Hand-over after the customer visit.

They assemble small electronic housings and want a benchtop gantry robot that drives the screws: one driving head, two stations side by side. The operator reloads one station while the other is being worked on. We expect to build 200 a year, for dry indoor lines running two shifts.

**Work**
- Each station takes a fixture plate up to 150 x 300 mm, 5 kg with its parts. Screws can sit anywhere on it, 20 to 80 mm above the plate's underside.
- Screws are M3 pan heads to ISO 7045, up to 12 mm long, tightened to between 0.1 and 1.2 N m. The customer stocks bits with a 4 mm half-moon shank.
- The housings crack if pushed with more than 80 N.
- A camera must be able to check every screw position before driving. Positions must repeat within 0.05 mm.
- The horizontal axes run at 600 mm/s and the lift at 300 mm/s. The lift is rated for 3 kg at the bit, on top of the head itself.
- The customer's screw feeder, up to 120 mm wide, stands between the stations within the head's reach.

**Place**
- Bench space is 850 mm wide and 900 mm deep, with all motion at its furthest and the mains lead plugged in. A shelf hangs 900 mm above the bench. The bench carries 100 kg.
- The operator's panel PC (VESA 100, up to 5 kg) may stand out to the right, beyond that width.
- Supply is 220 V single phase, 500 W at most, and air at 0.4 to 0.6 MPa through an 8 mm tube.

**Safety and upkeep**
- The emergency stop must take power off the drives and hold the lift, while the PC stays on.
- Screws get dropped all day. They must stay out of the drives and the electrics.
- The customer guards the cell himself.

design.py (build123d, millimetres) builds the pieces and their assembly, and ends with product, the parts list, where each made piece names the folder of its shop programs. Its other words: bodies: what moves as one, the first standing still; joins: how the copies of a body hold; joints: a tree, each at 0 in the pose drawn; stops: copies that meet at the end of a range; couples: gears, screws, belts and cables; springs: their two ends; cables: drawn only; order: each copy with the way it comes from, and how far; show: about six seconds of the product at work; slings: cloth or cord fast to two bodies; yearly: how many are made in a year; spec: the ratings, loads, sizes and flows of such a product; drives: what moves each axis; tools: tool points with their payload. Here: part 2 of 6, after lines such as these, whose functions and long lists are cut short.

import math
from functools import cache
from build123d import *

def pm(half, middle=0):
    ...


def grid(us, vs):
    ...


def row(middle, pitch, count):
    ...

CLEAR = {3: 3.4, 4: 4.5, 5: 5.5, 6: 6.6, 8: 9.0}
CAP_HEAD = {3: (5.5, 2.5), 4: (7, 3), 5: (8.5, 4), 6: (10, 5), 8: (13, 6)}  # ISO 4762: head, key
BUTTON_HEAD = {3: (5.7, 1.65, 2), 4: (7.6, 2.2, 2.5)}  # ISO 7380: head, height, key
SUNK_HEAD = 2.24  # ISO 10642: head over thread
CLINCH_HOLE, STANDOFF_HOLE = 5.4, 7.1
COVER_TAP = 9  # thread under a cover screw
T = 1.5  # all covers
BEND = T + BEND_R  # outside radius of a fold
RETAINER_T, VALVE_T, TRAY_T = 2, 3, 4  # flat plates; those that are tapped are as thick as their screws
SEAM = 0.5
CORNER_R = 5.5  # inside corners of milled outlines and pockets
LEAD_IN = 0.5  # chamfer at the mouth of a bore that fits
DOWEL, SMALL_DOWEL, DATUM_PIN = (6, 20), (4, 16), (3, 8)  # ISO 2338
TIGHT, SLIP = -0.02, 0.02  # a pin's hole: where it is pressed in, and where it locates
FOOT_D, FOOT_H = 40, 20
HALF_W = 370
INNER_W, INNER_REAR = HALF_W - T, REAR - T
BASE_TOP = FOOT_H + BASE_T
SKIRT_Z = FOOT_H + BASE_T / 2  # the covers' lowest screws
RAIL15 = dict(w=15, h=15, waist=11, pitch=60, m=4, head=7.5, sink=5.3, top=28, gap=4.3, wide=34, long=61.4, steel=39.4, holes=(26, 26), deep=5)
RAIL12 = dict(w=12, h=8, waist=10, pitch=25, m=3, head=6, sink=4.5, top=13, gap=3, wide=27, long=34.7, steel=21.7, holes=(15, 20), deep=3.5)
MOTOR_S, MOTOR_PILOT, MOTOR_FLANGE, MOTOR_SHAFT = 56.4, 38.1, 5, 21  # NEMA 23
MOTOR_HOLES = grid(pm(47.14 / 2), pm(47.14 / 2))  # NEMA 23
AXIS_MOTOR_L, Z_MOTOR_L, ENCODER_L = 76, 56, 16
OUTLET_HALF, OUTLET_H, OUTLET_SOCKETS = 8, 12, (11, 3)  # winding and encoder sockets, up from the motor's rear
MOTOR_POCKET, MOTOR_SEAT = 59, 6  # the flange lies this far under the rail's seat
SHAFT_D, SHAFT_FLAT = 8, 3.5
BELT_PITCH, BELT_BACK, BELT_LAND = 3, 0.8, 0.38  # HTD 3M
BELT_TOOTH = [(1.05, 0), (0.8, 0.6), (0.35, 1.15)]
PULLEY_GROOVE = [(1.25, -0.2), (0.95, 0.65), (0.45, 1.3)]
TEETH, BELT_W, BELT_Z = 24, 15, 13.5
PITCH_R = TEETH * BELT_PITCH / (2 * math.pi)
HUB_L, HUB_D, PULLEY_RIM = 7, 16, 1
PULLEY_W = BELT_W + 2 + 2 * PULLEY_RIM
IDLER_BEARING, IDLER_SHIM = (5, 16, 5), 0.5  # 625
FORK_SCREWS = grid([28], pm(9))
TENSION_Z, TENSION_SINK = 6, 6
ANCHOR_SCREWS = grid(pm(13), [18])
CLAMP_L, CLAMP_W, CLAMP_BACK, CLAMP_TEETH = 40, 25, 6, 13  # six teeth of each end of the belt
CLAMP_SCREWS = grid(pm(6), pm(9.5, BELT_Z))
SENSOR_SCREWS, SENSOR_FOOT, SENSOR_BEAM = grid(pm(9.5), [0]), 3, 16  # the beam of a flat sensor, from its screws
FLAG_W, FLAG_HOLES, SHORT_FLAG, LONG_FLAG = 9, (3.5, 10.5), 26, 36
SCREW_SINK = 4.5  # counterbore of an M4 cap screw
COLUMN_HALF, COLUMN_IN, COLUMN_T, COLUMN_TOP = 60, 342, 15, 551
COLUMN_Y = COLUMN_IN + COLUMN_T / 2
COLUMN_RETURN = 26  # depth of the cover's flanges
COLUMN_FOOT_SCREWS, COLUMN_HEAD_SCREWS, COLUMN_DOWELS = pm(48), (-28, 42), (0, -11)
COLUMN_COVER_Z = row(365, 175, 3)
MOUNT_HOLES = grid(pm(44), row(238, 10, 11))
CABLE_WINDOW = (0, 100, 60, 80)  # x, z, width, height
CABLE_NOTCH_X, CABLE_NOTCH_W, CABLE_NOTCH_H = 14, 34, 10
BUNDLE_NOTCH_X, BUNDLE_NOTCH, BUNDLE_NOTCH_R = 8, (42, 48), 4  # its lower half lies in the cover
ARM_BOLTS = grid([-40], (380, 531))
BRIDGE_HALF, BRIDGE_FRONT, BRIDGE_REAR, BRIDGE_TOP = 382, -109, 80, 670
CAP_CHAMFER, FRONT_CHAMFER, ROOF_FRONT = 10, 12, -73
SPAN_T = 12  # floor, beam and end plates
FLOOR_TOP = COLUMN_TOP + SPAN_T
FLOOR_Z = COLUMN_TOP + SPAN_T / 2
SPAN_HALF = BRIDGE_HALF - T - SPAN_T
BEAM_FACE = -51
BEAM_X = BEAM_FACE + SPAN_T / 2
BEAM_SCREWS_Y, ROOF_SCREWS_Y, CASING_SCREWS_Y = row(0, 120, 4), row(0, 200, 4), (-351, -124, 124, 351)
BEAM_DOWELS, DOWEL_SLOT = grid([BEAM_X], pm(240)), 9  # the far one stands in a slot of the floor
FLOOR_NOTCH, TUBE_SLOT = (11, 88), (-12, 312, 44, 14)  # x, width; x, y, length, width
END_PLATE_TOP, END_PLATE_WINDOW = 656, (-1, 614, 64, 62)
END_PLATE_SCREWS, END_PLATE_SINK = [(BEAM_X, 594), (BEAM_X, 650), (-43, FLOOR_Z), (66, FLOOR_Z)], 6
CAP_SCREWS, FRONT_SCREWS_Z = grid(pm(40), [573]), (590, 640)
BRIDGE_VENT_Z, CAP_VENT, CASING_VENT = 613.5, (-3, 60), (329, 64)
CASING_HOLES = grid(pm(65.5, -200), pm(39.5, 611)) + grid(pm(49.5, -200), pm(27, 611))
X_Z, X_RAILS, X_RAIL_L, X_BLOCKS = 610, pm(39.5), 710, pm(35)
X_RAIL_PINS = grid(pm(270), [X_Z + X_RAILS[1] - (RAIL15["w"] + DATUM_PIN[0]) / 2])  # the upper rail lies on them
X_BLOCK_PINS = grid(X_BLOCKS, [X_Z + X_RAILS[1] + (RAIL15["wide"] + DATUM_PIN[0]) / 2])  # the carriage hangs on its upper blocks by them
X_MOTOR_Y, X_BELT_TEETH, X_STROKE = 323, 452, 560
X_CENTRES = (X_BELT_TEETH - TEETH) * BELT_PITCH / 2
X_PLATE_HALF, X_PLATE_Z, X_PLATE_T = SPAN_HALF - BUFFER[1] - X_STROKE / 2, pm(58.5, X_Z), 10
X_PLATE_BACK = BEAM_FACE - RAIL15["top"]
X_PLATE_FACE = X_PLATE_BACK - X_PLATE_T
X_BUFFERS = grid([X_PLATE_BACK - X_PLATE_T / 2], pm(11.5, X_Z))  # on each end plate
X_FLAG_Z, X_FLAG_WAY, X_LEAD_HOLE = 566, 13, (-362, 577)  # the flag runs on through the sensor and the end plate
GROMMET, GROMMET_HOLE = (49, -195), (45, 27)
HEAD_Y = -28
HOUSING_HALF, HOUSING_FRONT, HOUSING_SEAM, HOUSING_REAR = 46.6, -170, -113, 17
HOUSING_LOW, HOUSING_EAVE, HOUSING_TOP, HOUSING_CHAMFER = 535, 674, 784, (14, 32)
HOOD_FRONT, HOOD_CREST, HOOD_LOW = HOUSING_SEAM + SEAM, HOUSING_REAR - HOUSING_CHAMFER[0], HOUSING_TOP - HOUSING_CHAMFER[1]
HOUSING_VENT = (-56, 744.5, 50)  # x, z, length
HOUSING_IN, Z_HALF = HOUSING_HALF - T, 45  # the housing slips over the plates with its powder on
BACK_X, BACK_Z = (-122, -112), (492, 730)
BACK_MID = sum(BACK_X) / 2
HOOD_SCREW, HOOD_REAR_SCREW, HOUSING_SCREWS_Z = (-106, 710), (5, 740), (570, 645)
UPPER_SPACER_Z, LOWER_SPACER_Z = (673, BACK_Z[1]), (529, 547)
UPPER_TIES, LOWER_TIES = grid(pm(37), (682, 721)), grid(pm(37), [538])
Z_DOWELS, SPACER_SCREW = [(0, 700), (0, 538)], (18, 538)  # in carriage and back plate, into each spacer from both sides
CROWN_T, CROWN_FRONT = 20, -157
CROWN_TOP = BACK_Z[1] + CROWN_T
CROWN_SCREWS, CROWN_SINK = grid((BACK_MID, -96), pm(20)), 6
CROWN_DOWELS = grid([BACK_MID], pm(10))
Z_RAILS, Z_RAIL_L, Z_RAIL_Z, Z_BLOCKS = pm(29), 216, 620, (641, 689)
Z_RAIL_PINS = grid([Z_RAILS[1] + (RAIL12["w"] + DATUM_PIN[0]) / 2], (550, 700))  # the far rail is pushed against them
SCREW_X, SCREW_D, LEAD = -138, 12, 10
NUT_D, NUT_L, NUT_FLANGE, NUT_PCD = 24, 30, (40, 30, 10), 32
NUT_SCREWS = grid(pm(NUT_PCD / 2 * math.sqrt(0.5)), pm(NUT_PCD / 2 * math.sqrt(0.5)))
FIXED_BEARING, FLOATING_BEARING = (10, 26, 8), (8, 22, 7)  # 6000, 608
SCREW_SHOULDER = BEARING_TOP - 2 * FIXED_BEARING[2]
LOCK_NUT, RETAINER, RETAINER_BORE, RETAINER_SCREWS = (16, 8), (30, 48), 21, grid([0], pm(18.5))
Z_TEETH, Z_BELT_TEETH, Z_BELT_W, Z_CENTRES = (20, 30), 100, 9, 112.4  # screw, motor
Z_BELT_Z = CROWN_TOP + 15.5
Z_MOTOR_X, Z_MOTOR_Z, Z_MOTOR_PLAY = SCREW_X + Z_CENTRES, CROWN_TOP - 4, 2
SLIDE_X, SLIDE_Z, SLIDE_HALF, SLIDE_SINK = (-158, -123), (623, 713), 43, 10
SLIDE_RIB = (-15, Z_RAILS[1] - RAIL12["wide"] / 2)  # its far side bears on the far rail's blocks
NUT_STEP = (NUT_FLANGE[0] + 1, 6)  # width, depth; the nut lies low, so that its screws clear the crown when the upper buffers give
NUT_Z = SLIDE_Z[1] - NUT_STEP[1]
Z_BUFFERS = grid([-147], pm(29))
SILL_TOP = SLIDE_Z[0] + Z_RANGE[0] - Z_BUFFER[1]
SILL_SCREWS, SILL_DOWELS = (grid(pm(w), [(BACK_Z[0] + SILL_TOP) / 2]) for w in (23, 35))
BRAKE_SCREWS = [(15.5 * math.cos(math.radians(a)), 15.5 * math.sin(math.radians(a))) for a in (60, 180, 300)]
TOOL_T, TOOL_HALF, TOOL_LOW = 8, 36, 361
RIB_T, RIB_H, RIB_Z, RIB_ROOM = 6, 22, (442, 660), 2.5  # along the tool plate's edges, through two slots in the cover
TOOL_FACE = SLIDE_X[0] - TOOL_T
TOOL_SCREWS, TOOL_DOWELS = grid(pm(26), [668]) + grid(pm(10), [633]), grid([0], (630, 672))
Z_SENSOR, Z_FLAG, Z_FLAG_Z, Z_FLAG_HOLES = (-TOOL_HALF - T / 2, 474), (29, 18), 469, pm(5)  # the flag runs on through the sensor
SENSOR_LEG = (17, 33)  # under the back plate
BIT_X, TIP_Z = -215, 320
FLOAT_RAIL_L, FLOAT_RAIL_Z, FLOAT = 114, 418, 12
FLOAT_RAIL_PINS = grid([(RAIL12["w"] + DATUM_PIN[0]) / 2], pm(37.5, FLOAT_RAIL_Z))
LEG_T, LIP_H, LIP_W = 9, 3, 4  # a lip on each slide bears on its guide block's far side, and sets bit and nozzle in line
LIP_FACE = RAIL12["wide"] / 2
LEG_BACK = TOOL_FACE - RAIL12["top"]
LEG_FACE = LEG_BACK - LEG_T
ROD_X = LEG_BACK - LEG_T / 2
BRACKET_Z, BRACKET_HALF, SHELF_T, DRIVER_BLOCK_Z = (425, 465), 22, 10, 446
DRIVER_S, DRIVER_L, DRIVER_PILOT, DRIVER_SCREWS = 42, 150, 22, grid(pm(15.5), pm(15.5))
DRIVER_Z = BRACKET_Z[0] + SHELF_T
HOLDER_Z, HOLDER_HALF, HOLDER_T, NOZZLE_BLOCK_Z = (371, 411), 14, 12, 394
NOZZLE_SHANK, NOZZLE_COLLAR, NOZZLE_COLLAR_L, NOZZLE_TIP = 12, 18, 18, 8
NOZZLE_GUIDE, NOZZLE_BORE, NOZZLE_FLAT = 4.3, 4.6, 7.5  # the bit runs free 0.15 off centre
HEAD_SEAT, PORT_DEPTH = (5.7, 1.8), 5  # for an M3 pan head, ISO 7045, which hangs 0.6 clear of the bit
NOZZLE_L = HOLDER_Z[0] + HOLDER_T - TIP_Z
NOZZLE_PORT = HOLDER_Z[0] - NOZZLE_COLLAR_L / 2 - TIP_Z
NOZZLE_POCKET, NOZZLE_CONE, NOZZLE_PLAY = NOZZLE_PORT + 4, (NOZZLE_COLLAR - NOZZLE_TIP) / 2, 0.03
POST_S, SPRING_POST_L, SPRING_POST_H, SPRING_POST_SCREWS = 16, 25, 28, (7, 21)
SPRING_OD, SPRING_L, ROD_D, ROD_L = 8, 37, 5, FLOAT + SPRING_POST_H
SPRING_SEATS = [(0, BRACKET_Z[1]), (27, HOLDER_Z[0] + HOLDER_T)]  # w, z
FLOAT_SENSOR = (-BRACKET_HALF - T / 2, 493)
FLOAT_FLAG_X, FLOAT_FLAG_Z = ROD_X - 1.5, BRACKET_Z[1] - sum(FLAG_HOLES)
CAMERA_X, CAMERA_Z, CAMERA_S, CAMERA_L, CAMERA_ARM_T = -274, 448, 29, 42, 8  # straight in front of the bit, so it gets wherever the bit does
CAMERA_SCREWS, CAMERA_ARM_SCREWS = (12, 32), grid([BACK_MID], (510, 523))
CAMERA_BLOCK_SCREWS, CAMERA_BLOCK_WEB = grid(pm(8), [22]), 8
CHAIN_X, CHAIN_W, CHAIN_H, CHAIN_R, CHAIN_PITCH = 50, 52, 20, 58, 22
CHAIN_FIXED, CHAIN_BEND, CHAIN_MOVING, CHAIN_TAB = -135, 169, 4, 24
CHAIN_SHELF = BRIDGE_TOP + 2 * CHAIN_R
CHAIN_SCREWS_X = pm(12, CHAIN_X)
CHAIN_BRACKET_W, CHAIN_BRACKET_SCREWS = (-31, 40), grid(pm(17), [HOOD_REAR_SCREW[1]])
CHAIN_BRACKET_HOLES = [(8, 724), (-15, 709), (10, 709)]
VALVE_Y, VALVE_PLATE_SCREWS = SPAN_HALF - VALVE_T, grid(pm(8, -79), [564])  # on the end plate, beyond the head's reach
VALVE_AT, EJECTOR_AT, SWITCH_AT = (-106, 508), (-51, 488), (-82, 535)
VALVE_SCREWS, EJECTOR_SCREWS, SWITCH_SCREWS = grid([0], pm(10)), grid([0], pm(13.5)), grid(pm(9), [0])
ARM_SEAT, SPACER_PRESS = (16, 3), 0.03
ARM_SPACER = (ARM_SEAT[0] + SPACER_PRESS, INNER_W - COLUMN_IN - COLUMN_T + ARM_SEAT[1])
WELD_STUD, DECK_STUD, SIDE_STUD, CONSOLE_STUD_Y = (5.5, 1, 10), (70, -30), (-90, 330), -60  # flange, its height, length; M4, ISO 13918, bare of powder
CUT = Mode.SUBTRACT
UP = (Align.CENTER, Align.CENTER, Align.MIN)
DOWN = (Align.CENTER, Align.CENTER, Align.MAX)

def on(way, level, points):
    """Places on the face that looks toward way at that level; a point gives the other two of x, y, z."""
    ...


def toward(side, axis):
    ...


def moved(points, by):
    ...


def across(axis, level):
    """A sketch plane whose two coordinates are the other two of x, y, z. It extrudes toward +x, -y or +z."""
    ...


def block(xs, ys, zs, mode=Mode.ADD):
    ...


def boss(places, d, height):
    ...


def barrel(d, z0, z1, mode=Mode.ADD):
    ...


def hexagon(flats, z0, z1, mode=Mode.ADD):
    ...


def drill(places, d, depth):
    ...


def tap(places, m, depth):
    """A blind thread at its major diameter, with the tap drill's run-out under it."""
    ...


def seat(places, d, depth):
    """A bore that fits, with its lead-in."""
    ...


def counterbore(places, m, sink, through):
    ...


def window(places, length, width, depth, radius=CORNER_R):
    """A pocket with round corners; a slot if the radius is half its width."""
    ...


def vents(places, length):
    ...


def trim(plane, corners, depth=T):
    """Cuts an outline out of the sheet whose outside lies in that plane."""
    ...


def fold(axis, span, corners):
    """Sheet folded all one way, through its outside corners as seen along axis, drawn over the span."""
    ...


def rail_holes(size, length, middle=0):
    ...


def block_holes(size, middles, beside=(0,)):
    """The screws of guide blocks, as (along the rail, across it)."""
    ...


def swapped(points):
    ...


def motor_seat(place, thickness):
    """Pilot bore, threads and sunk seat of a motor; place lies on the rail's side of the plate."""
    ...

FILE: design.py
# ================================================================ columns and bridge
def make_column(side):
    half, outside, face = COLUMN_HALF - T, toward(side, "Y"), side * COLUMN_T / 2
    with BuildPart() as column:
        block(pm(half), pm(COLUMN_T / 2), (BASE_TOP, COLUMN_TOP))
        window(on(outside, face, [CABLE_WINDOW[:2]]), *CABLE_WINDOW[2:], COLUMN_T, 10)
        window(on(outside, face, [(CABLE_NOTCH_X, COLUMN_TOP)]), CABLE_NOTCH_W, 2 * CABLE_NOTCH_H, COLUMN_T, 8)
        tap(on(outside, face, MOUNT_HOLES), 5, 9)
        drill(on(outside, face, ARM_BOLTS), 6, COLUMN_T)
        if side > 0:
            drill(on(outside, face, moved(EJECTOR_SCREWS, EJECTOR_AT)), 4, COLUMN_T)
        else:
            seat(on(outside, face, ARM_BOLTS), *ARM_SEAT)
        tap(on("-Z", BASE_TOP, grid(COLUMN_FOOT_SCREWS, [0])) + on("+Z", COLUMN_TOP, grid(COLUMN_HEAD_SCREWS, [0])), 8, 20)
        seat(on("-Z", BASE_TOP, [(COLUMN_DOWELS[0], 0)]) + on("+Z", COLUMN_TOP, [(COLUMN_DOWELS[1], 0)]), DOWEL[0] + TIGHT, DOWEL[1] / 2 + 2)
        for edge in (-1, 1):
            tap(on(toward(edge, "X"), edge * half, grid([0], COLUMN_COVER_Z)), 4, 8)
    return column.part


def make_column_cover(side):
    outside, root = toward(side, "Y"), side * (HALF_W - COLUMN_RETURN)
    with BuildPart() as cover:
        fold("Z", (BASE_TOP + SEAM, COLUMN_TOP), [(-COLUMN_HALF, root), (-COLUMN_HALF, side * HALF_W), (COLUMN_HALF, side * HALF_W), (COLUMN_HALF, root)])
        block(pm(COLUMN_HALF - BEND - SEAM), (side * INNER_W, side * HALF_W), (FOOT_H, BASE_TOP + SEAM))
        drill(on(outside, side * HALF_W, MOUNT_HOLES), 6.2, T)
        drill(on(outside, side * HALF_W, grid(COLUMN_FOOT_SCREWS, [SKIRT_Z])), CLEAR[4], T)
        for edge in (-1, 1):
            drill(on(toward(edge, "X"), edge * COLUMN_HALF, grid([side * COLUMN_Y], COLUMN_COVER_Z)), CLEAR[4], T)
        if side < 0:
            drill(on(outside, -HALF_W, ARM_BOLTS), CLEAR[6], T)
            window(on(outside, -HALF_W, [(BUNDLE_NOTCH_X, COLUMN_TOP)]), *BUNDLE_NOTCH, T, BUNDLE_NOTCH_R)
    return cover.part


def make_arm_spacer():  # pressed into the column; keeps the arm's bolts from crushing its cover
    with BuildPart() as spacer:
        barrel(ARM_SPACER[0], 0, ARM_SPACER[1])
        chamfer(spacer.edges().filter_by(GeomType.CIRCLE), LEAD_IN)
        Hole(CLEAR[6] / 2)
    return spacer.part


def make_bridge_floor():
    with BuildPart() as floor:
        block((BEAM_FACE, BRIDGE_REAR - T), pm(SPAN_HALF), (0, SPAN_T))
        window(on("+Z", SPAN_T, grid(FLOOR_NOTCH[:1], pm(SPAN_HALF))), FLOOR_NOTCH[1], 2 * (SPAN_HALF - COLUMN_IN - COLUMN_T), SPAN_T)
        window([Pos(*TUBE_SLOT[:2], SPAN_T) * Rot(0, 0, 90)], *TUBE_SLOT[2:], SPAN_T)
        drill(on("+Z", SPAN_T, grid(COLUMN_HEAD_SCREWS, pm(COLUMN_Y))), CLEAR[8], SPAN_T)
        seat(on("-Z", 0, grid(COLUMN_DOWELS[1:], pm(COLUMN_Y))) + on("+Z", SPAN_T, BEAM_DOWELS[:1]), DOWEL[0] + SLIP, SPAN_T)
        window([Pos(*BEAM_DOWELS[1], SPAN_T) * Rot(0, 0, 90)], DOWEL_SLOT, DOWEL[0] + SLIP, SPAN_T)
        drill(on("+Z", SPAN_T, grid([BEAM_X], BEAM_SCREWS_Y)), CLEAR[5], SPAN_T)
        tap(on("+X", BRIDGE_REAR - T, grid(CASING_SCREWS_Y, [SPAN_T / 2])), 4, COVER_TAP)
        for side in (-1, 1):
            tap(on(toward(side, "Y"), side * SPAN_HALF, [(x, SPAN_T / 2) for x, z in END_PLATE_SCREWS[2:]]), 5, 11.5)
    return floor.part


X_DRIVE = Location(Plane(origin=(BEAM_FACE, X_MOTOR_Y, X_Z), x_dir=(0, -1, 0), z_dir=(-1, 0, 0)))


def make_beam():
    with BuildPart() as beam:
        block((BEAM_FACE, BEAM_FACE + SPAN_T), pm(SPAN_HALF), (FLOOR_TOP, BRIDGE_TOP - T))
        motor_seat(X_DRIVE, SPAN_T)
        drill(on("-X", BEAM_FACE, grid(rail_holes(RAIL15, X_RAIL_L), [X_Z + z for z in X_RAILS])), 4, SPAN_T)
        drill([X_DRIVE * Pos(X_CENTRES + u, v) for u, v in FORK_SCREWS], 4, SPAN_T)
        seat(on("-X", BEAM_FACE, X_RAIL_PINS), DATUM_PIN[0] + TIGHT, SPAN_T)
        seat(on("-Z", FLOOR_TOP, BEAM_DOWELS), DOWEL[0] + TIGHT, DOWEL[1] / 2 + 2)
        drill(on("-X", BEAM_FACE, [X_LEAD_HOLE]), 7, SPAN_T)  # for the home sensor's lead
        tap(on("-Z", FLOOR_TOP, grid([BEAM_X], BEAM_SCREWS_Y)), 5, 15)
        tap(on("+Z", BRIDGE_TOP - T, grid([BEAM_X], ROOF_SCREWS_Y)), 4, COVER_TAP)
        for side in (-1, 1):
            tap(on(toward(side, "Y"), side * SPAN_HALF, END_PLATE_SCREWS[:2]), 5, 11.5)
    return beam.part


X_SENSOR = (X_PLATE_FACE - T / 2, X_FLAG_Z + SENSOR_BEAM)


def make_end_plate(side):
    front, outside, face = BRIDGE_FRONT + T, toward(side, "Y"), side * SPAN_T / 2
    with BuildPart() as plate:
        with BuildSketch(across("Y", SPAN_T / 2)):
            Polygon((front + FRONT_CHAMFER + 1, COLUMN_TOP), (BRIDGE_REAR - T, COLUMN_TOP), (BRIDGE_REAR - T, END_PLATE_TOP), (front, END_PLATE_TOP),
                    (front, COLUMN_TOP + FRONT_CHAMFER + 1), align=None)
        extrude(amount=SPAN_T)
        window(on(outside, face, [END_PLATE_WINDOW[:2]]), *END_PLATE_WINDOW[2:], SPAN_T, 8)
        counterbore(on(outside, face, END_PLATE_SCREWS), 5, END_PLATE_SINK, SPAN_T)
        drill(on(outside, face, CAP_SCREWS), 4, SPAN_T)
        drill(on(outside, face, X_BUFFERS), 6, SPAN_T)
        tap(on("-X", front, grid([0], FRONT_SCREWS_Z)), 4, COVER_TAP)
        if side < 0:
            counterbore(on(outside, face, [(BEAM_FACE - TENSION_Z, X_Z)]), 5, TENSION_SINK, SPAN_T)
            drill(on(outside, face, moved(SENSOR_SCREWS, X_SENSOR)), 3, SPAN_T)
            drill(on(outside, face, [(X_SENSOR[0], X_FLAG_Z)]), X_FLAG_WAY, SPAN_T)
        else:
            drill(on(outside, face, VALVE_PLATE_SCREWS), 4, SPAN_T)
    return plate.part


X_BLOCK_SCREWS = block_holes(RAIL15, X_BLOCKS, [X_Z + z for z in X_RAILS])
X_ANCHOR_SCREWS = moved(ANCHOR_SCREWS, (0, X_Z))
X_FLAG_ROOT = -X_PLATE_HALF + sum(FLAG_HOLES)


def make_x_carriage():
    with BuildPart() as carriage:
        with BuildSketch(across("X", X_PLATE_FACE)) as outline:
            with Locations((0, X_Z)):
                Rectangle(2 * X_PLATE_HALF, X_PLATE_Z[1] - X_PLATE_Z[0])
            with Locations((0, LOWER_SPACER_Z[0])):
                Rectangle(2 * Z_HALF, UPPER_SPACER_Z[1] - 1 - LOWER_SPACER_Z[0], align=(Align.CENTER, Align.MIN))
            fillet(outline.vertices(), CORNER_R)
        extrude(amount=X_PLATE_T)
        counterbore(on("-X", X_PLATE_FACE, X_BLOCK_SCREWS + X_ANCHOR_SCREWS), 4, SCREW_SINK, X_PLATE_T)
        drill(on("-X", X_PLATE_FACE, UPPER_TIES + LOWER_TIES), CLEAR[5], X_PLATE_T)
        seat(on("-X", X_PLATE_FACE, Z_DOWELS), DOWEL[0] + TIGHT, X_PLATE_T)
        seat(on("+X", X_PLATE_BACK, X_BLOCK_PINS), DATUM_PIN[0] + TIGHT, X_PLATE_T)
        drill(on("-X", X_PLATE_FACE, [(X_FLAG_ROOT - w, X_FLAG_Z) for w in FLAG_HOLES]), 3, X_PLATE_T)
    return carriage.part


CHAIN_FIXED_SCREWS = grid(CHAIN_SCREWS_X, [CHAIN_FIXED - CHAIN_TAB / 2])
CHAIN_MOVING_SCREWS = grid(CHAIN_SCREWS_X, [CHAIN_MOVING - CHAIN_TAB / 2])


def make_bridge_casing():
    end, roof_end = BRIDGE_HALF - T, BRIDGE_HALF - CAP_CHAMFER - 1.2
    with BuildPart() as casing:
        fold("Y", pm(end), [(ROOF_FRONT, BRIDGE_TOP), (BRIDGE_REAR, BRIDGE_TOP), (BRIDGE_REAR, COLUMN_TOP)])
        with BuildSketch(across("X", ROOF_FRONT)):  # the corners make room for the end caps' chamfers
            Polygon((roof_end, BRIDGE_TOP), (roof_end, BRIDGE_TOP - BEND), (end, BRIDGE_TOP - BEND - end + roof_end), (end, BRIDGE_TOP), align=None)
            mirror(about=Plane.YZ)
        extrude(amount=BRIDGE_REAR - ROOF_FRONT, mode=CUT)
        vents(on("+X", BRIDGE_REAR, grid(pm(CASING_VENT[0]), [BRIDGE_VENT_Z])), CASING_VENT[1])
        drill(on("+X", BRIDGE_REAR, grid(CASING_SCREWS_Y, [FLOOR_Z])) + on("+Z", BRIDGE_TOP, grid([BEAM_X], ROOF_SCREWS_Y)), CLEAR[4], T)
        drill(on("+X", BRIDGE_REAR, CASING_HOLES), CLEAR[3], T)
        drill(on("+Z", BRIDGE_TOP, CHAIN_FIXED_SCREWS), CLINCH_HOLE, T)
        window(on("+Z", BRIDGE_TOP, [GROMMET]), *GROMMET_HOLE, T)
    return casing.part


def make_bridge_front():
    end, slant, top = BRIDGE_HALF - T, FRONT_CHAMFER * math.sqrt(2), BRIDGE_TOP - FRONT_CHAMFER
    upper = Plane(origin=(BRIDGE_FRONT, 0, top), x_dir=(0, -1, 0), z_dir=(-1, 0, 1))
    with BuildPart() as front:
        fold("Y", pm(end), [(BRIDGE_FRONT + FRONT_CHAMFER, BRIDGE_TOP), (BRIDGE_FRONT, top), (BRIDGE_FRONT, COLUMN_TOP + FRONT_CHAMFER - 1),
                            (BRIDGE_FRONT + FRONT_CHAMFER, COLUMN_TOP - 1)])
        for side in (-1, 1):
            trim(upper, [(side * end, 1.3), (side * (end - FRONT_CHAMFER), slant), (side * (end - FRONT_CHAMFER), slant + 1), (side * BRIDGE_HALF, slant + 1),
                         (side * BRIDGE_HALF, 1.3)])
        drill(on("-X", BRIDGE_FRONT, grid(pm(SPAN_HALF + SPAN_T / 2), FRONT_SCREWS_Z)), CLEAR[4], T)
    return front.part


def make_end_cap(side):
    outside, low, top, slant = toward(side, "Y"), COLUMN_TOP - 1, BRIDGE_TOP - CAP_CHAMFER, CAP_CHAMFER * math.sqrt(2)
    chamfer_face = Plane(origin=(BRIDGE_FRONT, 0, top), x_dir=(-side, 0, 0), z_dir=(0, side, 1))
    with BuildPart() as cap:
        fold("X", (BRIDGE_FRONT, BRIDGE_REAR), [(0, low), (0, top), (-side * CAP_CHAMFER, BRIDGE_TOP)])
        trim(chamfer_face, [(0, 1.3), (-side * CAP_CHAMFER, slant), (-side * CAP_CHAMFER, slant + 1), (side, slant + 1), (side, 1.3)])
        trim(across("Y", max(0, -side * T) - T), [(BRIDGE_FRONT, low), (BRIDGE_FRONT + FRONT_CHAMFER, low), (BRIDGE_FRONT, low + FRONT_CHAMFER)])
        vents(on(outside, 0, [(CAP_VENT[0], BRIDGE_VENT_Z)]), CAP_VENT[1])
        drill(on(outside, 0, CAP_SCREWS), CLEAR[4], T)
        if side < 0:
            drill(on(outside, 0, [(BEAM_FACE - TENSION_Z, X_Z)]), 11, T)  # a key reaches the belt's tension screw
    return cap.part


def make_valve_plate():
    outline = [(-118, 492), (-64, 492), (-64, 572), (-94, 572), (-94, 547), (-118, 547)]
    with BuildPart() as plate:
        with BuildSketch(across("Y", VALVE_T)) as sketch:
            Polygon(*outline, align=None)
            fillet(sketch.vertices(), 2)
        extrude(amount=VALVE_T)
        drill(on("-Y", 0, VALVE_PLATE_SCREWS), CLEAR[4], VALVE_T)
        drill(on("-Y", 0, moved(VALVE_SCREWS, VALVE_AT) + moved(SWITCH_SCREWS, SWITCH_AT)), 3, VALVE_T)
    return plate.part


# ================================================================ Z unit
def make_upper_spacer():  # reaches over the bridge's front cover
    with BuildPart() as spacer:
        block((BACK_X[1], X_PLATE_FACE), pm(Z_HALF), UPPER_SPACER_Z)
        drill(on("+X", X_PLATE_FACE, UPPER_TIES), CLEAR[5], X_PLATE_FACE - BACK_X[1])
        seat(on("+X", X_PLATE_FACE, Z_DOWELS[:1]), DOWEL[0] + SLIP, X_PLATE_FACE - BACK_X[1])
        tap(on("+Z", UPPER_SPACER_Z[1], CROWN_SCREWS[2:]), 5, 13)
        for side in (-1, 1):
            tap(on(toward(side, "Y"), side * Z_HALF, [HOOD_SCREW]), 4, COVER_TAP)
    return spacer.part


def make_lower_spacer():  # reaches under it
    with BuildPart() as spacer:
        block((BACK_X[1], X_PLATE_FACE), pm(Z_HALF), LOWER_SPACER_Z)
        drill(on("+X", X_PLATE_FACE, LOWER_TIES), CLEAR[5], X_PLATE_FACE - BACK_X[1])
        seat(on("+X", X_PLATE_FACE, Z_DOWELS[1:]), DOWEL[0] + SLIP, X_PLATE_FACE - BACK_X[1])
        counterbore(on("+X", X_PLATE_FACE, [SPACER_SCREW]), 5, CROWN_SINK, X_PLATE_FACE - BACK_X[1])
    return spacer.part


Z_RAIL_SCREWS = grid(Z_RAILS, rail_holes(RAIL12, Z_RAIL_L, Z_RAIL_Z))
Z_BLOCK_SCREWS = swapped(block_holes(RAIL12, Z_BLOCKS, Z_RAILS))


def make_back_plate():
    thick = BACK_X[1] - BACK_X[0]
    with BuildPart() as plate:
        block(BACK_X, pm(Z_HALF), BACK_Z)
        block(BACK_X, (-Z_HALF, SENSOR_LEG[0] - Z_HALF), (BACK_Z[0] - SENSOR_LEG[1], BACK_Z[0]))
        fillet(plate.edges().filter_by(Axis.X).group_by(Axis.Z)[1].sort_by(Axis.Y)[-2], 8.5)
        drill(on("+X", BACK_X[1], Z_RAIL_SCREWS + moved(swapped(SENSOR_SCREWS), Z_SENSOR)), 3, thick)
        drill(on("+X", BACK_X[1], UPPER_TIES + LOWER_TIES + [SPACER_SCREW]), 5, thick)
        seat(on("+X", BACK_X[1], Z_DOWELS), DOWEL[0] + TIGHT, thick)
        seat(on("+X", BACK_X[1], SILL_DOWELS), SMALL_DOWEL[0] + TIGHT, thick)
        seat(on("+Z", BACK_Z[1], CROWN_DOWELS), SMALL_DOWEL[0] + TIGHT, SMALL_DOWEL[1] / 2 + 2)
        seat(on("-X", BACK_X[0], Z_RAIL_PINS), DATUM_PIN[0] + TIGHT, thick)
        counterbore(on("+X", BACK_X[1], SILL_SCREWS), 5, 5.5, thick)
        tap(on("+Z", BACK_Z[1], CROWN_SCREWS[:2]), 5, 13)
        tap(on("+Y", Z_HALF, CAMERA_ARM_SCREWS), 4, 10)
        for side in (-1, 1):
            tap(on(toward(side, "Y"), side * Z_HALF, grid([BACK_MID], HOUSING_SCREWS_Z)), 4, COVER_TAP)
    return plate.part


def make_crown_plate():  # holds the ball screw's fixed bearings and the Z motor
    screw, motor = [(SCREW_X, 0)], (Z_MOTOR_X, 0)
    with BuildPart() as crown:
        block((CROWN_FRONT, HOUSING_REAR), pm(Z_HALF), (BACK_Z[1], CROWN_TOP))
        seat(on("+Z", CROWN_TOP, screw), FIXED_BEARING[1], CROWN_TOP - SCREW_SHOULDER)
        drill(on("+Z", CROWN_TOP, screw), RETAINER_BORE, CROWN_T)
        tap(on("+Z", CROWN_TOP, moved(RETAINER_SCREWS, screw[0])), 4, 10)
        window(on("-Z", BACK_Z[1], [(Z_MOTOR_X, -Z_HALF / 2)]), MOTOR_POCKET + Z_MOTOR_PLAY, MOTOR_POCKET + Z_HALF, Z_MOTOR_Z - BACK_Z[1])
        block(pm(SHAFT_D / 2 + 2, Z_MOTOR_X), (-Z_HALF, 0), (BACK_Z[1], CROWN_TOP), CUT)  # the motor slides out to the near side, with its pulley on
        window(on("+Z", CROWN_TOP, [motor]), MOTOR_PILOT + 0.3 + Z_MOTOR_PLAY, MOTOR_PILOT + 0.3, CROWN_T, MOTOR_PILOT)
        window(on("+Z", CROWN_TOP, moved(MOTOR_HOLES, motor)), CLEAR[5] + Z_MOTOR_PLAY, CLEAR[5], CROWN_TOP - Z_MOTOR_Z)
        counterbore(on("+Z", CROWN_TOP, CROWN_SCREWS), 5, CROWN_SINK, CROWN_T)
        seat(on("-Z", BACK_Z[1], CROWN_DOWELS), SMALL_DOWEL[0] + SLIP, CROWN_T)
        tap(on("-Z", BACK_Z[1], Z_BUFFERS), 4, 12)
        tap(on("+X", HOUSING_REAR, CHAIN_BRACKET_SCREWS), 4, 8)
        tap(on("+Y", Z_HALF, [HOOD_REAR_SCREW]), 4, COVER_TAP)
    return crown.part


def make_retainer():
    with BuildPart() as retainer:
        with BuildSketch():
            RectangleRounded(*RETAINER, 4)
            Circle(RETAINER_BORE / 2, mode=CUT)
        extrude(amount=RETAINER_T)
        drill(on("+Z", RETAINER_T, RETAINER_SCREWS), CLEAR[4], RETAINER_T)
    return retainer.part


def make_sill():  # holds the floating bearing and the brake
    screw = (SCREW_X, 0)
    with BuildPart() as sill:
        block((CROWN_FRONT, BACK_X[0]), pm(Z_HALF), (BACK_Z[0], SILL_TOP))
        seat(on("+Z", SILL_TOP, [screw]), FLOATING_BEARING[1] + 0.02, FLOATING_BEARING[2] + 1)
        drill(on("+Z", SILL_TOP, [screw]), 14, SILL_TOP - BACK_Z[0])
        drill(on("+Z", SILL_TOP, Z_BUFFERS), 4, SILL_TOP - BACK_Z[0])
        tap(on("-Z", BACK_Z[0], moved(BRAKE_SCREWS, screw)), 3, 9)
        tap(on("+X", BACK_X[0], SILL_SCREWS), 5, 13)
        seat(on("+X", BACK_X[0], SILL_DOWELS), SMALL_DOWEL[0] + SLIP, SMALL_DOWEL[1] / 2)
    return sill.part


def make_z_slide():
    wings, screw = BACK_X[0] - RAIL12["top"], (SCREW_X, 0)
    with BuildPart() as slide:
        block((SLIDE_X[0], wings), pm(SLIDE_HALF), SLIDE_Z)
        block((wings, SLIDE_X[1]), SLIDE_RIB, SLIDE_Z)
        block(SLIDE_X, pm(NUT_STEP[0] / 2), (NUT_Z, SLIDE_Z[1]), CUT)
        seat(on("+Z", NUT_Z, [screw]), NUT_D + 0.05, NUT_L + 1)
        drill(on("+Z", NUT_Z, [screw]), SCREW_D + 2, NUT_Z - SLIDE_Z[0])
        tap(on("+Z", NUT_Z, moved(NUT_SCREWS, screw)), 4, 12)
        counterbore(on("-X", SLIDE_X[0], Z_BLOCK_SCREWS), 3, SLIDE_SINK, wings - SLIDE_X[0])
        tap(on("-X", SLIDE_X[0], TOOL_SCREWS), 4, 10)
        seat(on("-X", SLIDE_X[0], TOOL_DOWELS), SMALL_DOWEL[0] + TIGHT, SMALL_DOWEL[1] / 2 + 2)
    return slide.part


POST_SCREWS_AT = [(w, z + FLOAT + up) for w, z in SPRING_SEATS for up in SPRING_POST_SCREWS]
FLOAT_RAIL_SCREWS = grid([0], rail_holes(RAIL12, FLOAT_RAIL_L, FLOAT_RAIL_Z))
RIBS = pm(TOOL_HALF - RIB_T / 2)


def make_tool_plate():
    with BuildPart() as plate:
        block((TOOL_FACE, SLIDE_X[0]), pm(TOOL_HALF), (TOOL_LOW, SLIDE_Z[1]))
        for w in RIBS:
            block((TOOL_FACE - RIB_H, TOOL_FACE), pm(RIB_T / 2, w), RIB_Z)
        seat(on("+X", SLIDE_X[0], TOOL_DOWELS), SMALL_DOWEL[0] + SLIP, TOOL_T)
        seat(on("-X", TOOL_FACE, FLOAT_RAIL_PINS), DATUM_PIN[0] + TIGHT, TOOL_T)
        counterbore(on("-X", TOOL_FACE, TOOL_SCREWS) + on("+X", SLIDE_X[0], POST_SCREWS_AT), 4, SCREW_SINK, TOOL_T)
        drill(on("-X", TOOL_FACE, FLOAT_RAIL_SCREWS + moved(swapped(SENSOR_SCREWS), FLOAT_SENSOR)), 3, TOOL_T)
        tap(on("-Y", -TOOL_HALF, [(TOOL_FACE + TOOL_T / 2, Z_FLAG_Z + z) for z in Z_FLAG_HOLES]), 3, 6)
    return plate.part


def make_z_flag():
    with BuildPart() as flag:
        block((0, Z_FLAG[0]), pm(Z_FLAG[1] / 2), (0, T))
        fillet(flag.edges().filter_by(Axis.Z), 1)
        drill(on("+Z", T, grid([TOOL_T / 2], Z_FLAG_HOLES)), CLEAR[3], T)
    return flag.part


def make_z_cover():
    lid = HOUSING_HALF - BEND - SEAM
    with BuildPart() as cover:
        fold("Z", (HOUSING_LOW, HOUSING_TOP - BEND - SEAM), [(HOUSING_SEAM, -HOUSING_HALF), (HOUSING_FRONT, -HOUSING_HALF), (HOUSING_FRONT, HOUSING_HALF), (HOUSING_SEAM, HOUSING_HALF)])
        fold("Y", pm(lid), [(HOUSING_FRONT, HOUSING_TOP - 10), (HOUSING_FRONT, HOUSING_TOP), (HOUSING_SEAM, HOUSING_TOP)])
        for side in (-1, 1):
            block((HOUSING_FRONT + BEND + SEAM, HOUSING_SEAM), (side * HOUSING_IN, side * HOUSING_HALF), (HOUSING_TOP - 10, HOUSING_TOP - T))
            drill(on(toward(side, "Y"), side * HOUSING_HALF, grid([BACK_MID], HOUSING_SCREWS_Z)), CLEAR[4], T)
        window(on("-X", HOUSING_FRONT, grid(RIBS, [HOUSING_LOW])), RIB_T + 2 * RIB_ROOM, 2 * (RIB_Z[1] + 12 - HOUSING_LOW), T, 2)
    return cover.part


def hood_side(side):
    vents(on(toward(side, "Y"), side * HOUSING_HALF, [HOUSING_VENT[:2]]), HOUSING_VENT[2])
    drill(on(toward(side, "Y"), side * HOUSING_HALF, [HOOD_SCREW]), CLEAR[4], T)


def make_motor_hood():
    with BuildPart() as hood:
        fold("X", (HOOD_FRONT, HOOD_CREST - BEND), [(-HOUSING_HALF, HOUSING_EAVE), (-HOUSING_HALF, HOUSING_TOP), (HOUSING_IN, HOUSING_TOP)])
        fold("Y", (BEND + SEAM - HOUSING_HALF, HOUSING_IN), [(HOOD_CREST - 10, HOUSING_TOP), (HOOD_CREST, HOUSING_TOP), (HOUSING_REAR, HOOD_LOW)])
        with BuildSketch(across("Y", -HOUSING_IN)):
            Polygon((HOOD_CREST - BEND, HOUSING_EAVE), (HOUSING_REAR, HOUSING_EAVE), (HOUSING_REAR, HOOD_LOW), (HOOD_CREST + T, HOUSING_TOP - BEND - SEAM),
                    (HOOD_CREST - BEND, HOUSING_TOP - BEND - SEAM), align=None)
        extrude(amount=T)
        hood_side(-1)
    return hood.part


def make_hood_cheek():  # the hood is deeper than it is wide, so its far side is welded on
    with BuildPart() as cheek:
        with BuildSketch(across("Y", HOUSING_HALF)) as side:
            Polygon((HOOD_FRONT, HOUSING_EAVE), (HOUSING_REAR, HOUSING_EAVE), (HOUSING_REAR, HOOD_LOW), (HOOD_CREST, HOUSING_TOP), (HOOD_FRONT, HOUSING_TOP), align=None)
            fillet(side.vertices().group_by(Axis.Y)[-1].sort_by(Axis.X)[-1], BEND)
        extrude(amount=T)
        hood_side(1)
        drill(on("+Y", HOUSING_HALF, [HOOD_REAR_SCREW]), CLEAR[4], T)
    return cheek.part


def make_chain_bracket():
    with BuildPart() as bracket:
        fold("Y", CHAIN_BRACKET_W, [(HOUSING_REAR, HOUSING_EAVE), (HOUSING_REAR, CHAIN_SHELF), (CHAIN_X + CHAIN_W / 2, CHAIN_SHELF)])
        drill(on("-X", HOUSING_REAR, CHAIN_BRACKET_SCREWS), CLEAR[4], T)
        drill(on("-X", HOUSING_REAR, CHAIN_BRACKET_HOLES), CLEAR[3], T)
        drill(on("+Z", CHAIN_SHELF, moved(CHAIN_MOVING_SCREWS, (0, -HEAD_Y))), CLINCH_HOLE, T)
    return bracket.part


def make_camera_arm():
    nose, neck, low, waist, top = CAMERA_X - CAMERA_S / 2, -225, CAMERA_Z + 4, 498, 532
    with BuildPart() as arm:
        with BuildSketch(across("Y", 0)) as outline:
            Polygon((nose, low), (nose + CAMERA_S, low), (neck, waist), (BACK_X[1], waist), (BACK_X[1], top), (neck - 20, top), (nose, CAMERA_Z + CAMERA_L), align=None)
            fillet(outline.vertices(), CORNER_R)
        extrude(amount=CAMERA_ARM_T)
        drill(on("+Y", 0, CAMERA_ARM_SCREWS + moved(CAMERA_BLOCK_SCREWS, (CAMERA_X, CAMERA_Z))), CLEAR[4], CAMERA_ARM_T)
    return arm.part


def make_camera_block():  # sets the camera in line with the bit
    length = Z_HALF - CAMERA_S / 2
    with BuildPart() as spacer:
        block(pm(CAMERA_S / 2), (CAMERA_S / 2, Z_HALF), (4, CAMERA_L - 2))
        counterbore(on("+Y", Z_HALF, grid([0], CAMERA_SCREWS)), 3, length - CAMERA_BLOCK_WEB, length)
        tap(on("+Y", Z_HALF, CAMERA_BLOCK_SCREWS), 4, 10)
    return spacer.part


# ================================================================ screwdriving head
DRIVER_BLOCK_SCREWS = swapped(block_holes(RAIL12, [DRIVER_BLOCK_Z]))
NOZZLE_BLOCK_SCREWS = swapped(block_holes(RAIL12, [NOZZLE_BLOCK_Z]))

def make_driver_bracket():
    with BuildPart() as bracket:
        block((LEG_FACE, LEG_BACK), pm(BRACKET_HALF), BRACKET_Z)
        block((BIT_X - BRACKET_HALF, LEG_FACE), pm(BRACKET_HALF), (BRACKET_Z[0], DRIVER_Z))
        block((LEG_BACK, LEG_BACK + LIP_H), (LIP_FACE, BRACKET_HALF), BRACKET_Z)
        seat(on("+Z", DRIVER_Z, [(BIT_X, 0)]), DRIVER_PILOT + 0.05, SHELF_T)
        drill(on("+Z", DRIVER_Z, moved(DRIVER_SCREWS, (BIT_X, 0))), CLEAR[4], SHELF_T)
        drill(on("+X", LEG_BACK, DRIVER_BLOCK_SCREWS), CLEAR[3], LEG_T)
        tap(on("+Z", BRACKET_Z[1], [(ROD_X, 0)]), 4, 10)
        tap(on("-Y", -BRACKET_HALF, [(FLOAT_FLAG_X, FLOAT_FLAG_Z + z) for z in FLAG_HOLES]), 3, 6)
    return bracket.part


def make_nozzle_holder():
    shelf, lug = (HOLDER_Z[0], HOLDER_Z[0] + HOLDER_T), SPRING_SEATS[1][0]
    with BuildPart() as holder:
        block((BIT_X - HOLDER_HALF, LEG_BACK), pm(HOLDER_HALF), shelf)
        block((LEG_FACE, LEG_BACK), (0, lug + POST_S / 2), shelf)
        fillet([e for e in holder.edges().filter_by(Axis.Z) if e.center().X < LEG_FACE + 1 and abs(e.center().Y) < HOLDER_HALF + 1], 8.5)
        block((LEG_FACE, LEG_BACK), (-HOLDER_HALF, LIP_FACE + LIP_W), HOLDER_Z)
        block((LEG_BACK, LEG_BACK + LIP_H), (LIP_FACE, LIP_FACE + LIP_W), HOLDER_Z)
        seat(on("-Z", shelf[0], [(BIT_X, 0)]), NOZZLE_SHANK, HOLDER_T)
        drill(on("+Z", shelf[1], [(ROD_X, lug)]), 4, HOLDER_T)
        drill(on("+X", LEG_BACK, NOZZLE_BLOCK_SCREWS), CLEAR[3], LEG_T)
        drill(on("-X", BIT_X - HOLDER_HALF, [(0, sum(shelf) / 2)]), 4, HOLDER_HALF)
    return holder.part


def make_nozzle():
    """Vacuum nozzle: the bit runs in its upper bore, the air passes it in the lower one, and a seat at the tip holds the screw's head square."""
    collar = NOZZLE_L - HOLDER_T
    neck, shank = collar - NOZZLE_COLLAR_L, (NOZZLE_SHANK - NOZZLE_PLAY) / 2
    with BuildPart() as nozzle:
        with BuildSketch(Plane.XZ):
            Polygon((0, 0), (NOZZLE_TIP / 2 - 0.3, 0), (NOZZLE_TIP / 2, 0.3), (NOZZLE_TIP / 2, neck - NOZZLE_CONE), (NOZZLE_COLLAR / 2, neck), (NOZZLE_COLLAR / 2, collar),
                    (shank, collar), (shank, NOZZLE_L - 0.5), (shank - 0.5, NOZZLE_L), (0, NOZZLE_L), align=None)
        revolve(axis=Axis.Z)
        barrel(NOZZLE_GUIDE, 0, NOZZLE_L, CUT)
        barrel(NOZZLE_BORE, 0, NOZZLE_POCKET, CUT)
        with Locations((0, 0, NOZZLE_POCKET)):
            Cone(NOZZLE_BORE / 2, 0, NOZZLE_BORE / 2 * math.tan(math.radians(20)), align=UP, mode=CUT)  # the drill's point
        barrel(HEAD_SEAT[0], 0, HEAD_SEAT[1], CUT)
        block(pm(NOZZLE_COLLAR / 2), (NOZZLE_FLAT, NOZZLE_COLLAR), (0, NOZZLE_L), CUT)
        tap(on("+Y", NOZZLE_FLAT, [(0, NOZZLE_PORT)]), 5, PORT_DEPTH)
    return nozzle.part


def make_spring_post():
    rod = [(ROD_X - TOOL_FACE, 0)]
    with BuildPart() as post:
        block((-SPRING_POST_L, 0), pm(POST_S / 2), (0, SPRING_POST_H))
        seat(on("-Z", 0, rod), SPRING_OD + 0.6, SPRING_L - FLOAT)
        drill(on("-Z", 0, rod), ROD_D + 0.3, SPRING_POST_H)
        tap(on("+X", 0, grid([0], SPRING_POST_SCREWS)), 4, 8)
    return post.part


def make_spring(wire):
    with BuildPart() as spring:
        barrel(SPRING_OD, 0, SPRING_L)
        barrel(SPRING_OD - 2 * wire, 0, SPRING_L, CUT)
    return spring.part


# ================================================================ standard parts
@cache
def make_cap_screw(m, length):
    d, key = CAP_HEAD[m]
    with BuildPart() as screw:
        barrel(d, 0, m)
        barrel(m, -length, 0)
        chamfer([screw.edges().sort_by(Axis.Z)[k] for k in (0, -1)], m / 10)
        hexagon(key, m / 2, m, CUT)
    return screw.part


@cache
def make_button_screw(m, length):
    d, height, key = BUTTON_HEAD[m]
    with BuildPart() as screw:
        with BuildSketch(Plane.XZ):
            with BuildLine():
                Polyline((0.6 * key, height), (0, height), (0, -length), (0.4 * m, -length), (m / 2, 0.1 * m - length), (m / 2, 0), (d / 2, 0), (d / 2, 0.3))
                RadiusArc((d / 2, 0.3), (0.6 * key, height), -0.6 * d)
            make_face()
        revolve(axis=Axis.Z)
        hexagon(key, height * 0.4, height, CUT)
    return screw.part


def make_countersunk_screw(m, length):
    height = (SUNK_HEAD * m - m) / 2
    with BuildPart() as screw:
        Cone(m / 2, m / 2 + height, height, align=DOWN)
        barrel(m, -length, 0)
        hexagon(m * 2 / 3, -0.6 * height, 0, CUT)
    return screw.part


@cache
def make_set_screw(m, length):
    with BuildPart() as screw:
        barrel(m, -length, 0)
        chamfer(screw.edges().sort_by(Axis.Z)[0], m / 8)
        hexagon(m / 2, -length / 2, 0, CUT)
    return screw.part


@cache
def make_ring(bore, d, height):  # washers and shims
    with BuildPart() as ring:
        barrel(d, 0, height)
        barrel(bore, 0, height, CUT)
    return ring.part


@cache
def make_nut(d, flats, height):
    with BuildPart() as nut:
        hexagon(flats, 0, height)
        barrel(d, 0, height, CUT)
    return nut.part


@cache
def make_clinch_nut():
    with BuildPart() as nut:
        barrel(7.9, 0, 2)
        barrel(CLINCH_HOLE, -0.9, 0)
        barrel(4, -0.9, 2, CUT)
    return nut.part


def make_weld_stud():
    flange, height, length = WELD_STUD
    with BuildPart() as stud:
        barrel(flange, 0, height)
        barrel(3.5, height, 2)
        barrel(4, 2, length)
        chamfer(stud.edges().sort_by(Axis.Z)[-1], 0.4)
    return stud.part


@cache
def make_dowel(d, length):
    with BuildPart() as dowel:
        barrel(d, 0, length)
        chamfer(dowel.edges().filter_by(GeomType.CIRCLE), d / 10)
    return dowel.part


@cache
def make_standoff(m, flats, height):
    with BuildPart() as standoff:
        hexagon(flats, 0, height)
        barrel(m, -6, 0)
        barrel(m, 1, height, CUT)
    return standoff.part


@cache
def make_rubber_stud(d, height, m, stud):  # feet and buffers
    with BuildPart() as rubber:
        Cone(d / 2, 0.42 * d, height, align=UP)
        fillet(rubber.edges().sort_by(Axis.Z)[-1], d / 15)
        barrel(m, -stud, 0)
    return rubber.part


def make_guide_rod():
    with BuildPart() as rod:
        barrel(ROD_D, 0, ROD_L)
        barrel(4, -8, 0)
        barrel(8, ROD_L, ROD_L + 4)
        hexagon(2.5, ROD_L + 1.5, ROD_L + 4, CUT)
    return rod.part


def race(size):
    """Outside diameter of a bearing's inner ring."""
    return size[0] + 0.32 * (size[1] - size[0])


def make_inner_ring(size):
    return make_ring(size[0], race(size), size[2])


@cache
def make_outer_ring(size):
    bore, d, width = size
    with BuildPart() as ring:
        barrel(d, 0, width)
        chamfer(ring.edges().filter_by(GeomType.CIRCLE), 0.3)
        barrel(race(size) + 0.1, 0, width, CUT)
        drill(on("+Z", width, [(0, 0)]) + on("-Z", 0, [(0, 0)]), d + bore - race(size), 0.3)  # the seals lie back
    return ring.part


# ================================================================ bought guides and drives
def rail_section(size, length, play, mode):
    w, n, h = size["w"] / 2 + play, size["waist"] / 2 + play, size["h"]
    half = [(w, 0), (w, h * 0.45), (n, h * 0.58), (n, h * 0.68), (w, h * 0.8), (w, h * 0.95 + play), (w - h * 0.05, h + play)]
    with BuildSketch(Plane.YZ) as section:
        Polygon(*half, *[(-y, z) for y, z in half[::-1]], align=None)
    extrude(section.sketch, amount=length / 2, both=True, mode=mode)


def make_rail(size, length):
    holes = on("+Z", size["h"], grid(rail_holes(size, length), [0]))
    with BuildPart() as rail:
        rail_section(size, length, 0, Mode.ADD)
        drill(holes, size["m"] + 0.5, size["h"])
        drill(holes, size["head"], size["sink"])
    return rail.part


def make_guide_block(size):
    with BuildPart() as guide:
        block(pm(size["steel"] / 2), pm(size["wide"] / 2), (size["gap"], size["top"]))
        block(pm(size["long"] / 2), pm(size["wide"] / 2 - 0.5), (size["gap"], size["top"] - 1))  # end caps with wipers
        rail_section(size, size["long"], 0.05, CUT)
        drill(on("+Z", size["top"], block_holes(size, [0])), size["m"], size["deep"])
    return guide.part


def make_motor(length, hole):
    with BuildPart() as motor:
        block(pm(MOTOR_S / 2), pm(MOTOR_S / 2), (-length - ENCODER_L, 0))
        chamfer(motor.edges().filter_by(Axis.Z), 4)
        for x, y in MOTOR_HOLES:  # room for the screws' heads
            block((x - math.copysign(4.8, x), 2 * x), (y - math.copysign(4.8, y), 2 * y), (-length - ENCODER_L, -MOTOR_FLANGE), CUT)
        for z in (-14, 14 - length, -length):  # seams of the end caps and the encoder's cover
            block(pm(MOTOR_S / 2), pm(MOTOR_S / 2), pm(0.3, z), CUT)
            block(pm(18), pm(MOTOR_S / 2 - 0.5), pm(0.3, z))
            block(pm(MOTOR_S / 2 - 0.5), pm(18), pm(0.3, z))
        block(pm(OUTLET_HALF), (1 - MOTOR_S / 2, -MOTOR_S / 2 - OUTLET_H), (-length - 2, 16 - length))
        barrel(MOTOR_PILOT, 0, 1.6)
        barrel(SHAFT_D + 0.1, -20, 1.6, CUT)
        drill(on("+Z", 0, MOTOR_HOLES), hole, MOTOR_FLANGE)
    return motor.part


def make_motor_shaft():
    with BuildPart() as shaft:
        barrel(SHAFT_D, -19.9, MOTOR_SHAFT)
        chamfer(shaft.edges().sort_by(Axis.Z)[-1], 0.5)
        block((SHAFT_FLAT, SHAFT_D), pm(SHAFT_D), (3, MOTOR_SHAFT), CUT)
    return shaft.part


def toothed_wheel(teeth, z, width, phase):
    """Teeth and flanges of a pulley, from z up; phase is the angle of one groove."""
    tip = teeth * BELT_PITCH / (2 * math.pi) - BELT_LAND
    with BuildSketch() as groove:
        Polygon(*[(-d, u) for u, d in PULLEY_GROOVE], *[(-d, -u) for u, d in PULLEY_GROOVE[::-1]], align=None)
    with BuildSketch(across("Z", z + PULLEY_RIM)) as wheel:
        Circle(tip)
        with PolarLocations(tip, teeth, phase):
            add(groove.sketch, mode=CUT)
    extrude(wheel.sketch, amount=width + 2)
    boss(on("+Z", z, [(0, 0)]) + on("+Z", z + PULLEY_RIM + width + 2, [(0, 0)]), 2 * tip + 3.8, PULLEY_RIM)


PULLEY_TAPS = on("+X", HUB_D / 2, [(0, HUB_L / 2)]) + on("+Y", HUB_D / 2, [(0, HUB_L / 2)])
PULLEY_SCREWS = [PULLEY_TAPS[0] * Pos(0, 0, SHAFT_FLAT - SHAFT_D / 2), PULLEY_TAPS[1]]


def make_pulley(teeth, width, phase):
    with BuildPart() as pulley:
        barrel(HUB_D, 0, HUB_L)
        toothed_wheel(teeth, HUB_L, width, phase)
        barrel(SHAFT_D, 0, HUB_L + width + 4, CUT)
        drill(PULLEY_TAPS, 4, HUB_D / 2 - 2)
    return pulley.part


def make_idler():
    with BuildPart() as idler:
        toothed_wheel(TEETH, 0, BELT_W, 180 / TEETH)
        barrel(IDLER_BEARING[1] - 2.5, 0, PULLEY_W, CUT)
        drill(on("+Z", PULLEY_W, [(0, 0)]) + on("-Z", 0, [(0, 0)]), IDLER_BEARING[1] - 0.012, IDLER_BEARING[2])
    return idler.part


def belt_point(teeth, centres, s, h):
    """The point s along a belt, clockwise from the top of its first pulley, and h outside the pitch line."""
    r1, r2 = (n * BELT_PITCH / (2 * math.pi) for n in teeth)
    a = math.asin((r1 - r2) / centres)
    run, wrap = centres * math.cos(a), r2 * (math.pi - 2 * a)
    if s < run:
        return (r1 + h) * math.sin(a) + s * math.cos(a), (r1 + h) * math.cos(a) - s * math.sin(a)
    if s < run + wrap:
        turn = math.pi / 2 - a - (s - run) / r2
        return centres + (r2 + h) * math.cos(turn), (r2 + h) * math.sin(turn)
    s -= run + wrap
    if s < run:
        return centres + (r2 + h) * math.sin(a) - s * math.cos(a), -(r2 + h) * math.cos(a) - s * math.sin(a)
    turn = a - math.pi / 2 - (s - run) / r1
    return (r1 + h) * math.cos(turn), (r1 + h) * math.sin(turn)


def groove_angle(which):
    """Where a tooth of the Z belt lies on the screw's (0) or the motor's (1) pulley."""
    x, y = belt_point(Z_TEETH, Z_CENTRES, ((Z_BELT_TEETH - 2, Z_CENTRES // BELT_PITCH + 3)[which] + 0.5) * BELT_PITCH, 0)
    return math.degrees(math.atan2(y, x - which * Z_CENTRES))


def make_belt(teeth, count, centres, width):
    tooth = [(-u, d) for u, d in BELT_TOOTH] + BELT_TOOTH[::-1]
    inside = [belt_point(teeth, centres, (k + 0.5) * BELT_PITCH + u, -BELT_LAND - d) for k in range(count) for u, d in tooth]
    r1, r2 = (n * BELT_PITCH / (2 * math.pi) + BELT_BACK for n in teeth)
    a = math.asin((r1 - r2) / centres)
    (x1, y1), (x2, y2) = (r1 * math.sin(a), r1 * math.cos(a)), (centres + r2 * math.sin(a), r2 * math.cos(a))
    with BuildPart() as belt:
        with BuildLine() as back:
            Line((x1, y1), (x2, y2))
            ThreePointArc((x2, y2), (centres + r2, 0), (x2, -y2))
            Line((x2, -y2), (x1, -y1))
            ThreePointArc((x1, -y1), (-r1, 0), (x1, y1))
        extrude(Face(back.wire(), [Wire.make_polygon(inside)]), amount=width, dir=(0, 0, 1), clean=False)
    return belt.part


def make_belt_clamp():
    tips = PITCH_R - BELT_LAND - BELT_TOOTH[-1][1]
    with BuildPart() as clamp:
        block(pm(CLAMP_L / 2), (CLAMP_BACK, tips), pm(CLAMP_W / 2, BELT_Z))
        with BuildSketch(across("Z", BELT_Z - BELT_W / 2)):
            with Locations(*grid(row(0, BELT_PITCH, CLAMP_TEETH), [tips])):
                Trapezoid(1.8, 1.1, 62, align=(Align.CENTER, Align.MIN))
        extrude(amount=BELT_W)
        drill(on("-Y", CLAMP_BACK, CLAMP_SCREWS), CLEAR[3], tips - CLAMP_BACK)
    return clamp.part


SCREW_JOURNAL = Z_BELT_Z - Z_BELT_W / 2 - 2
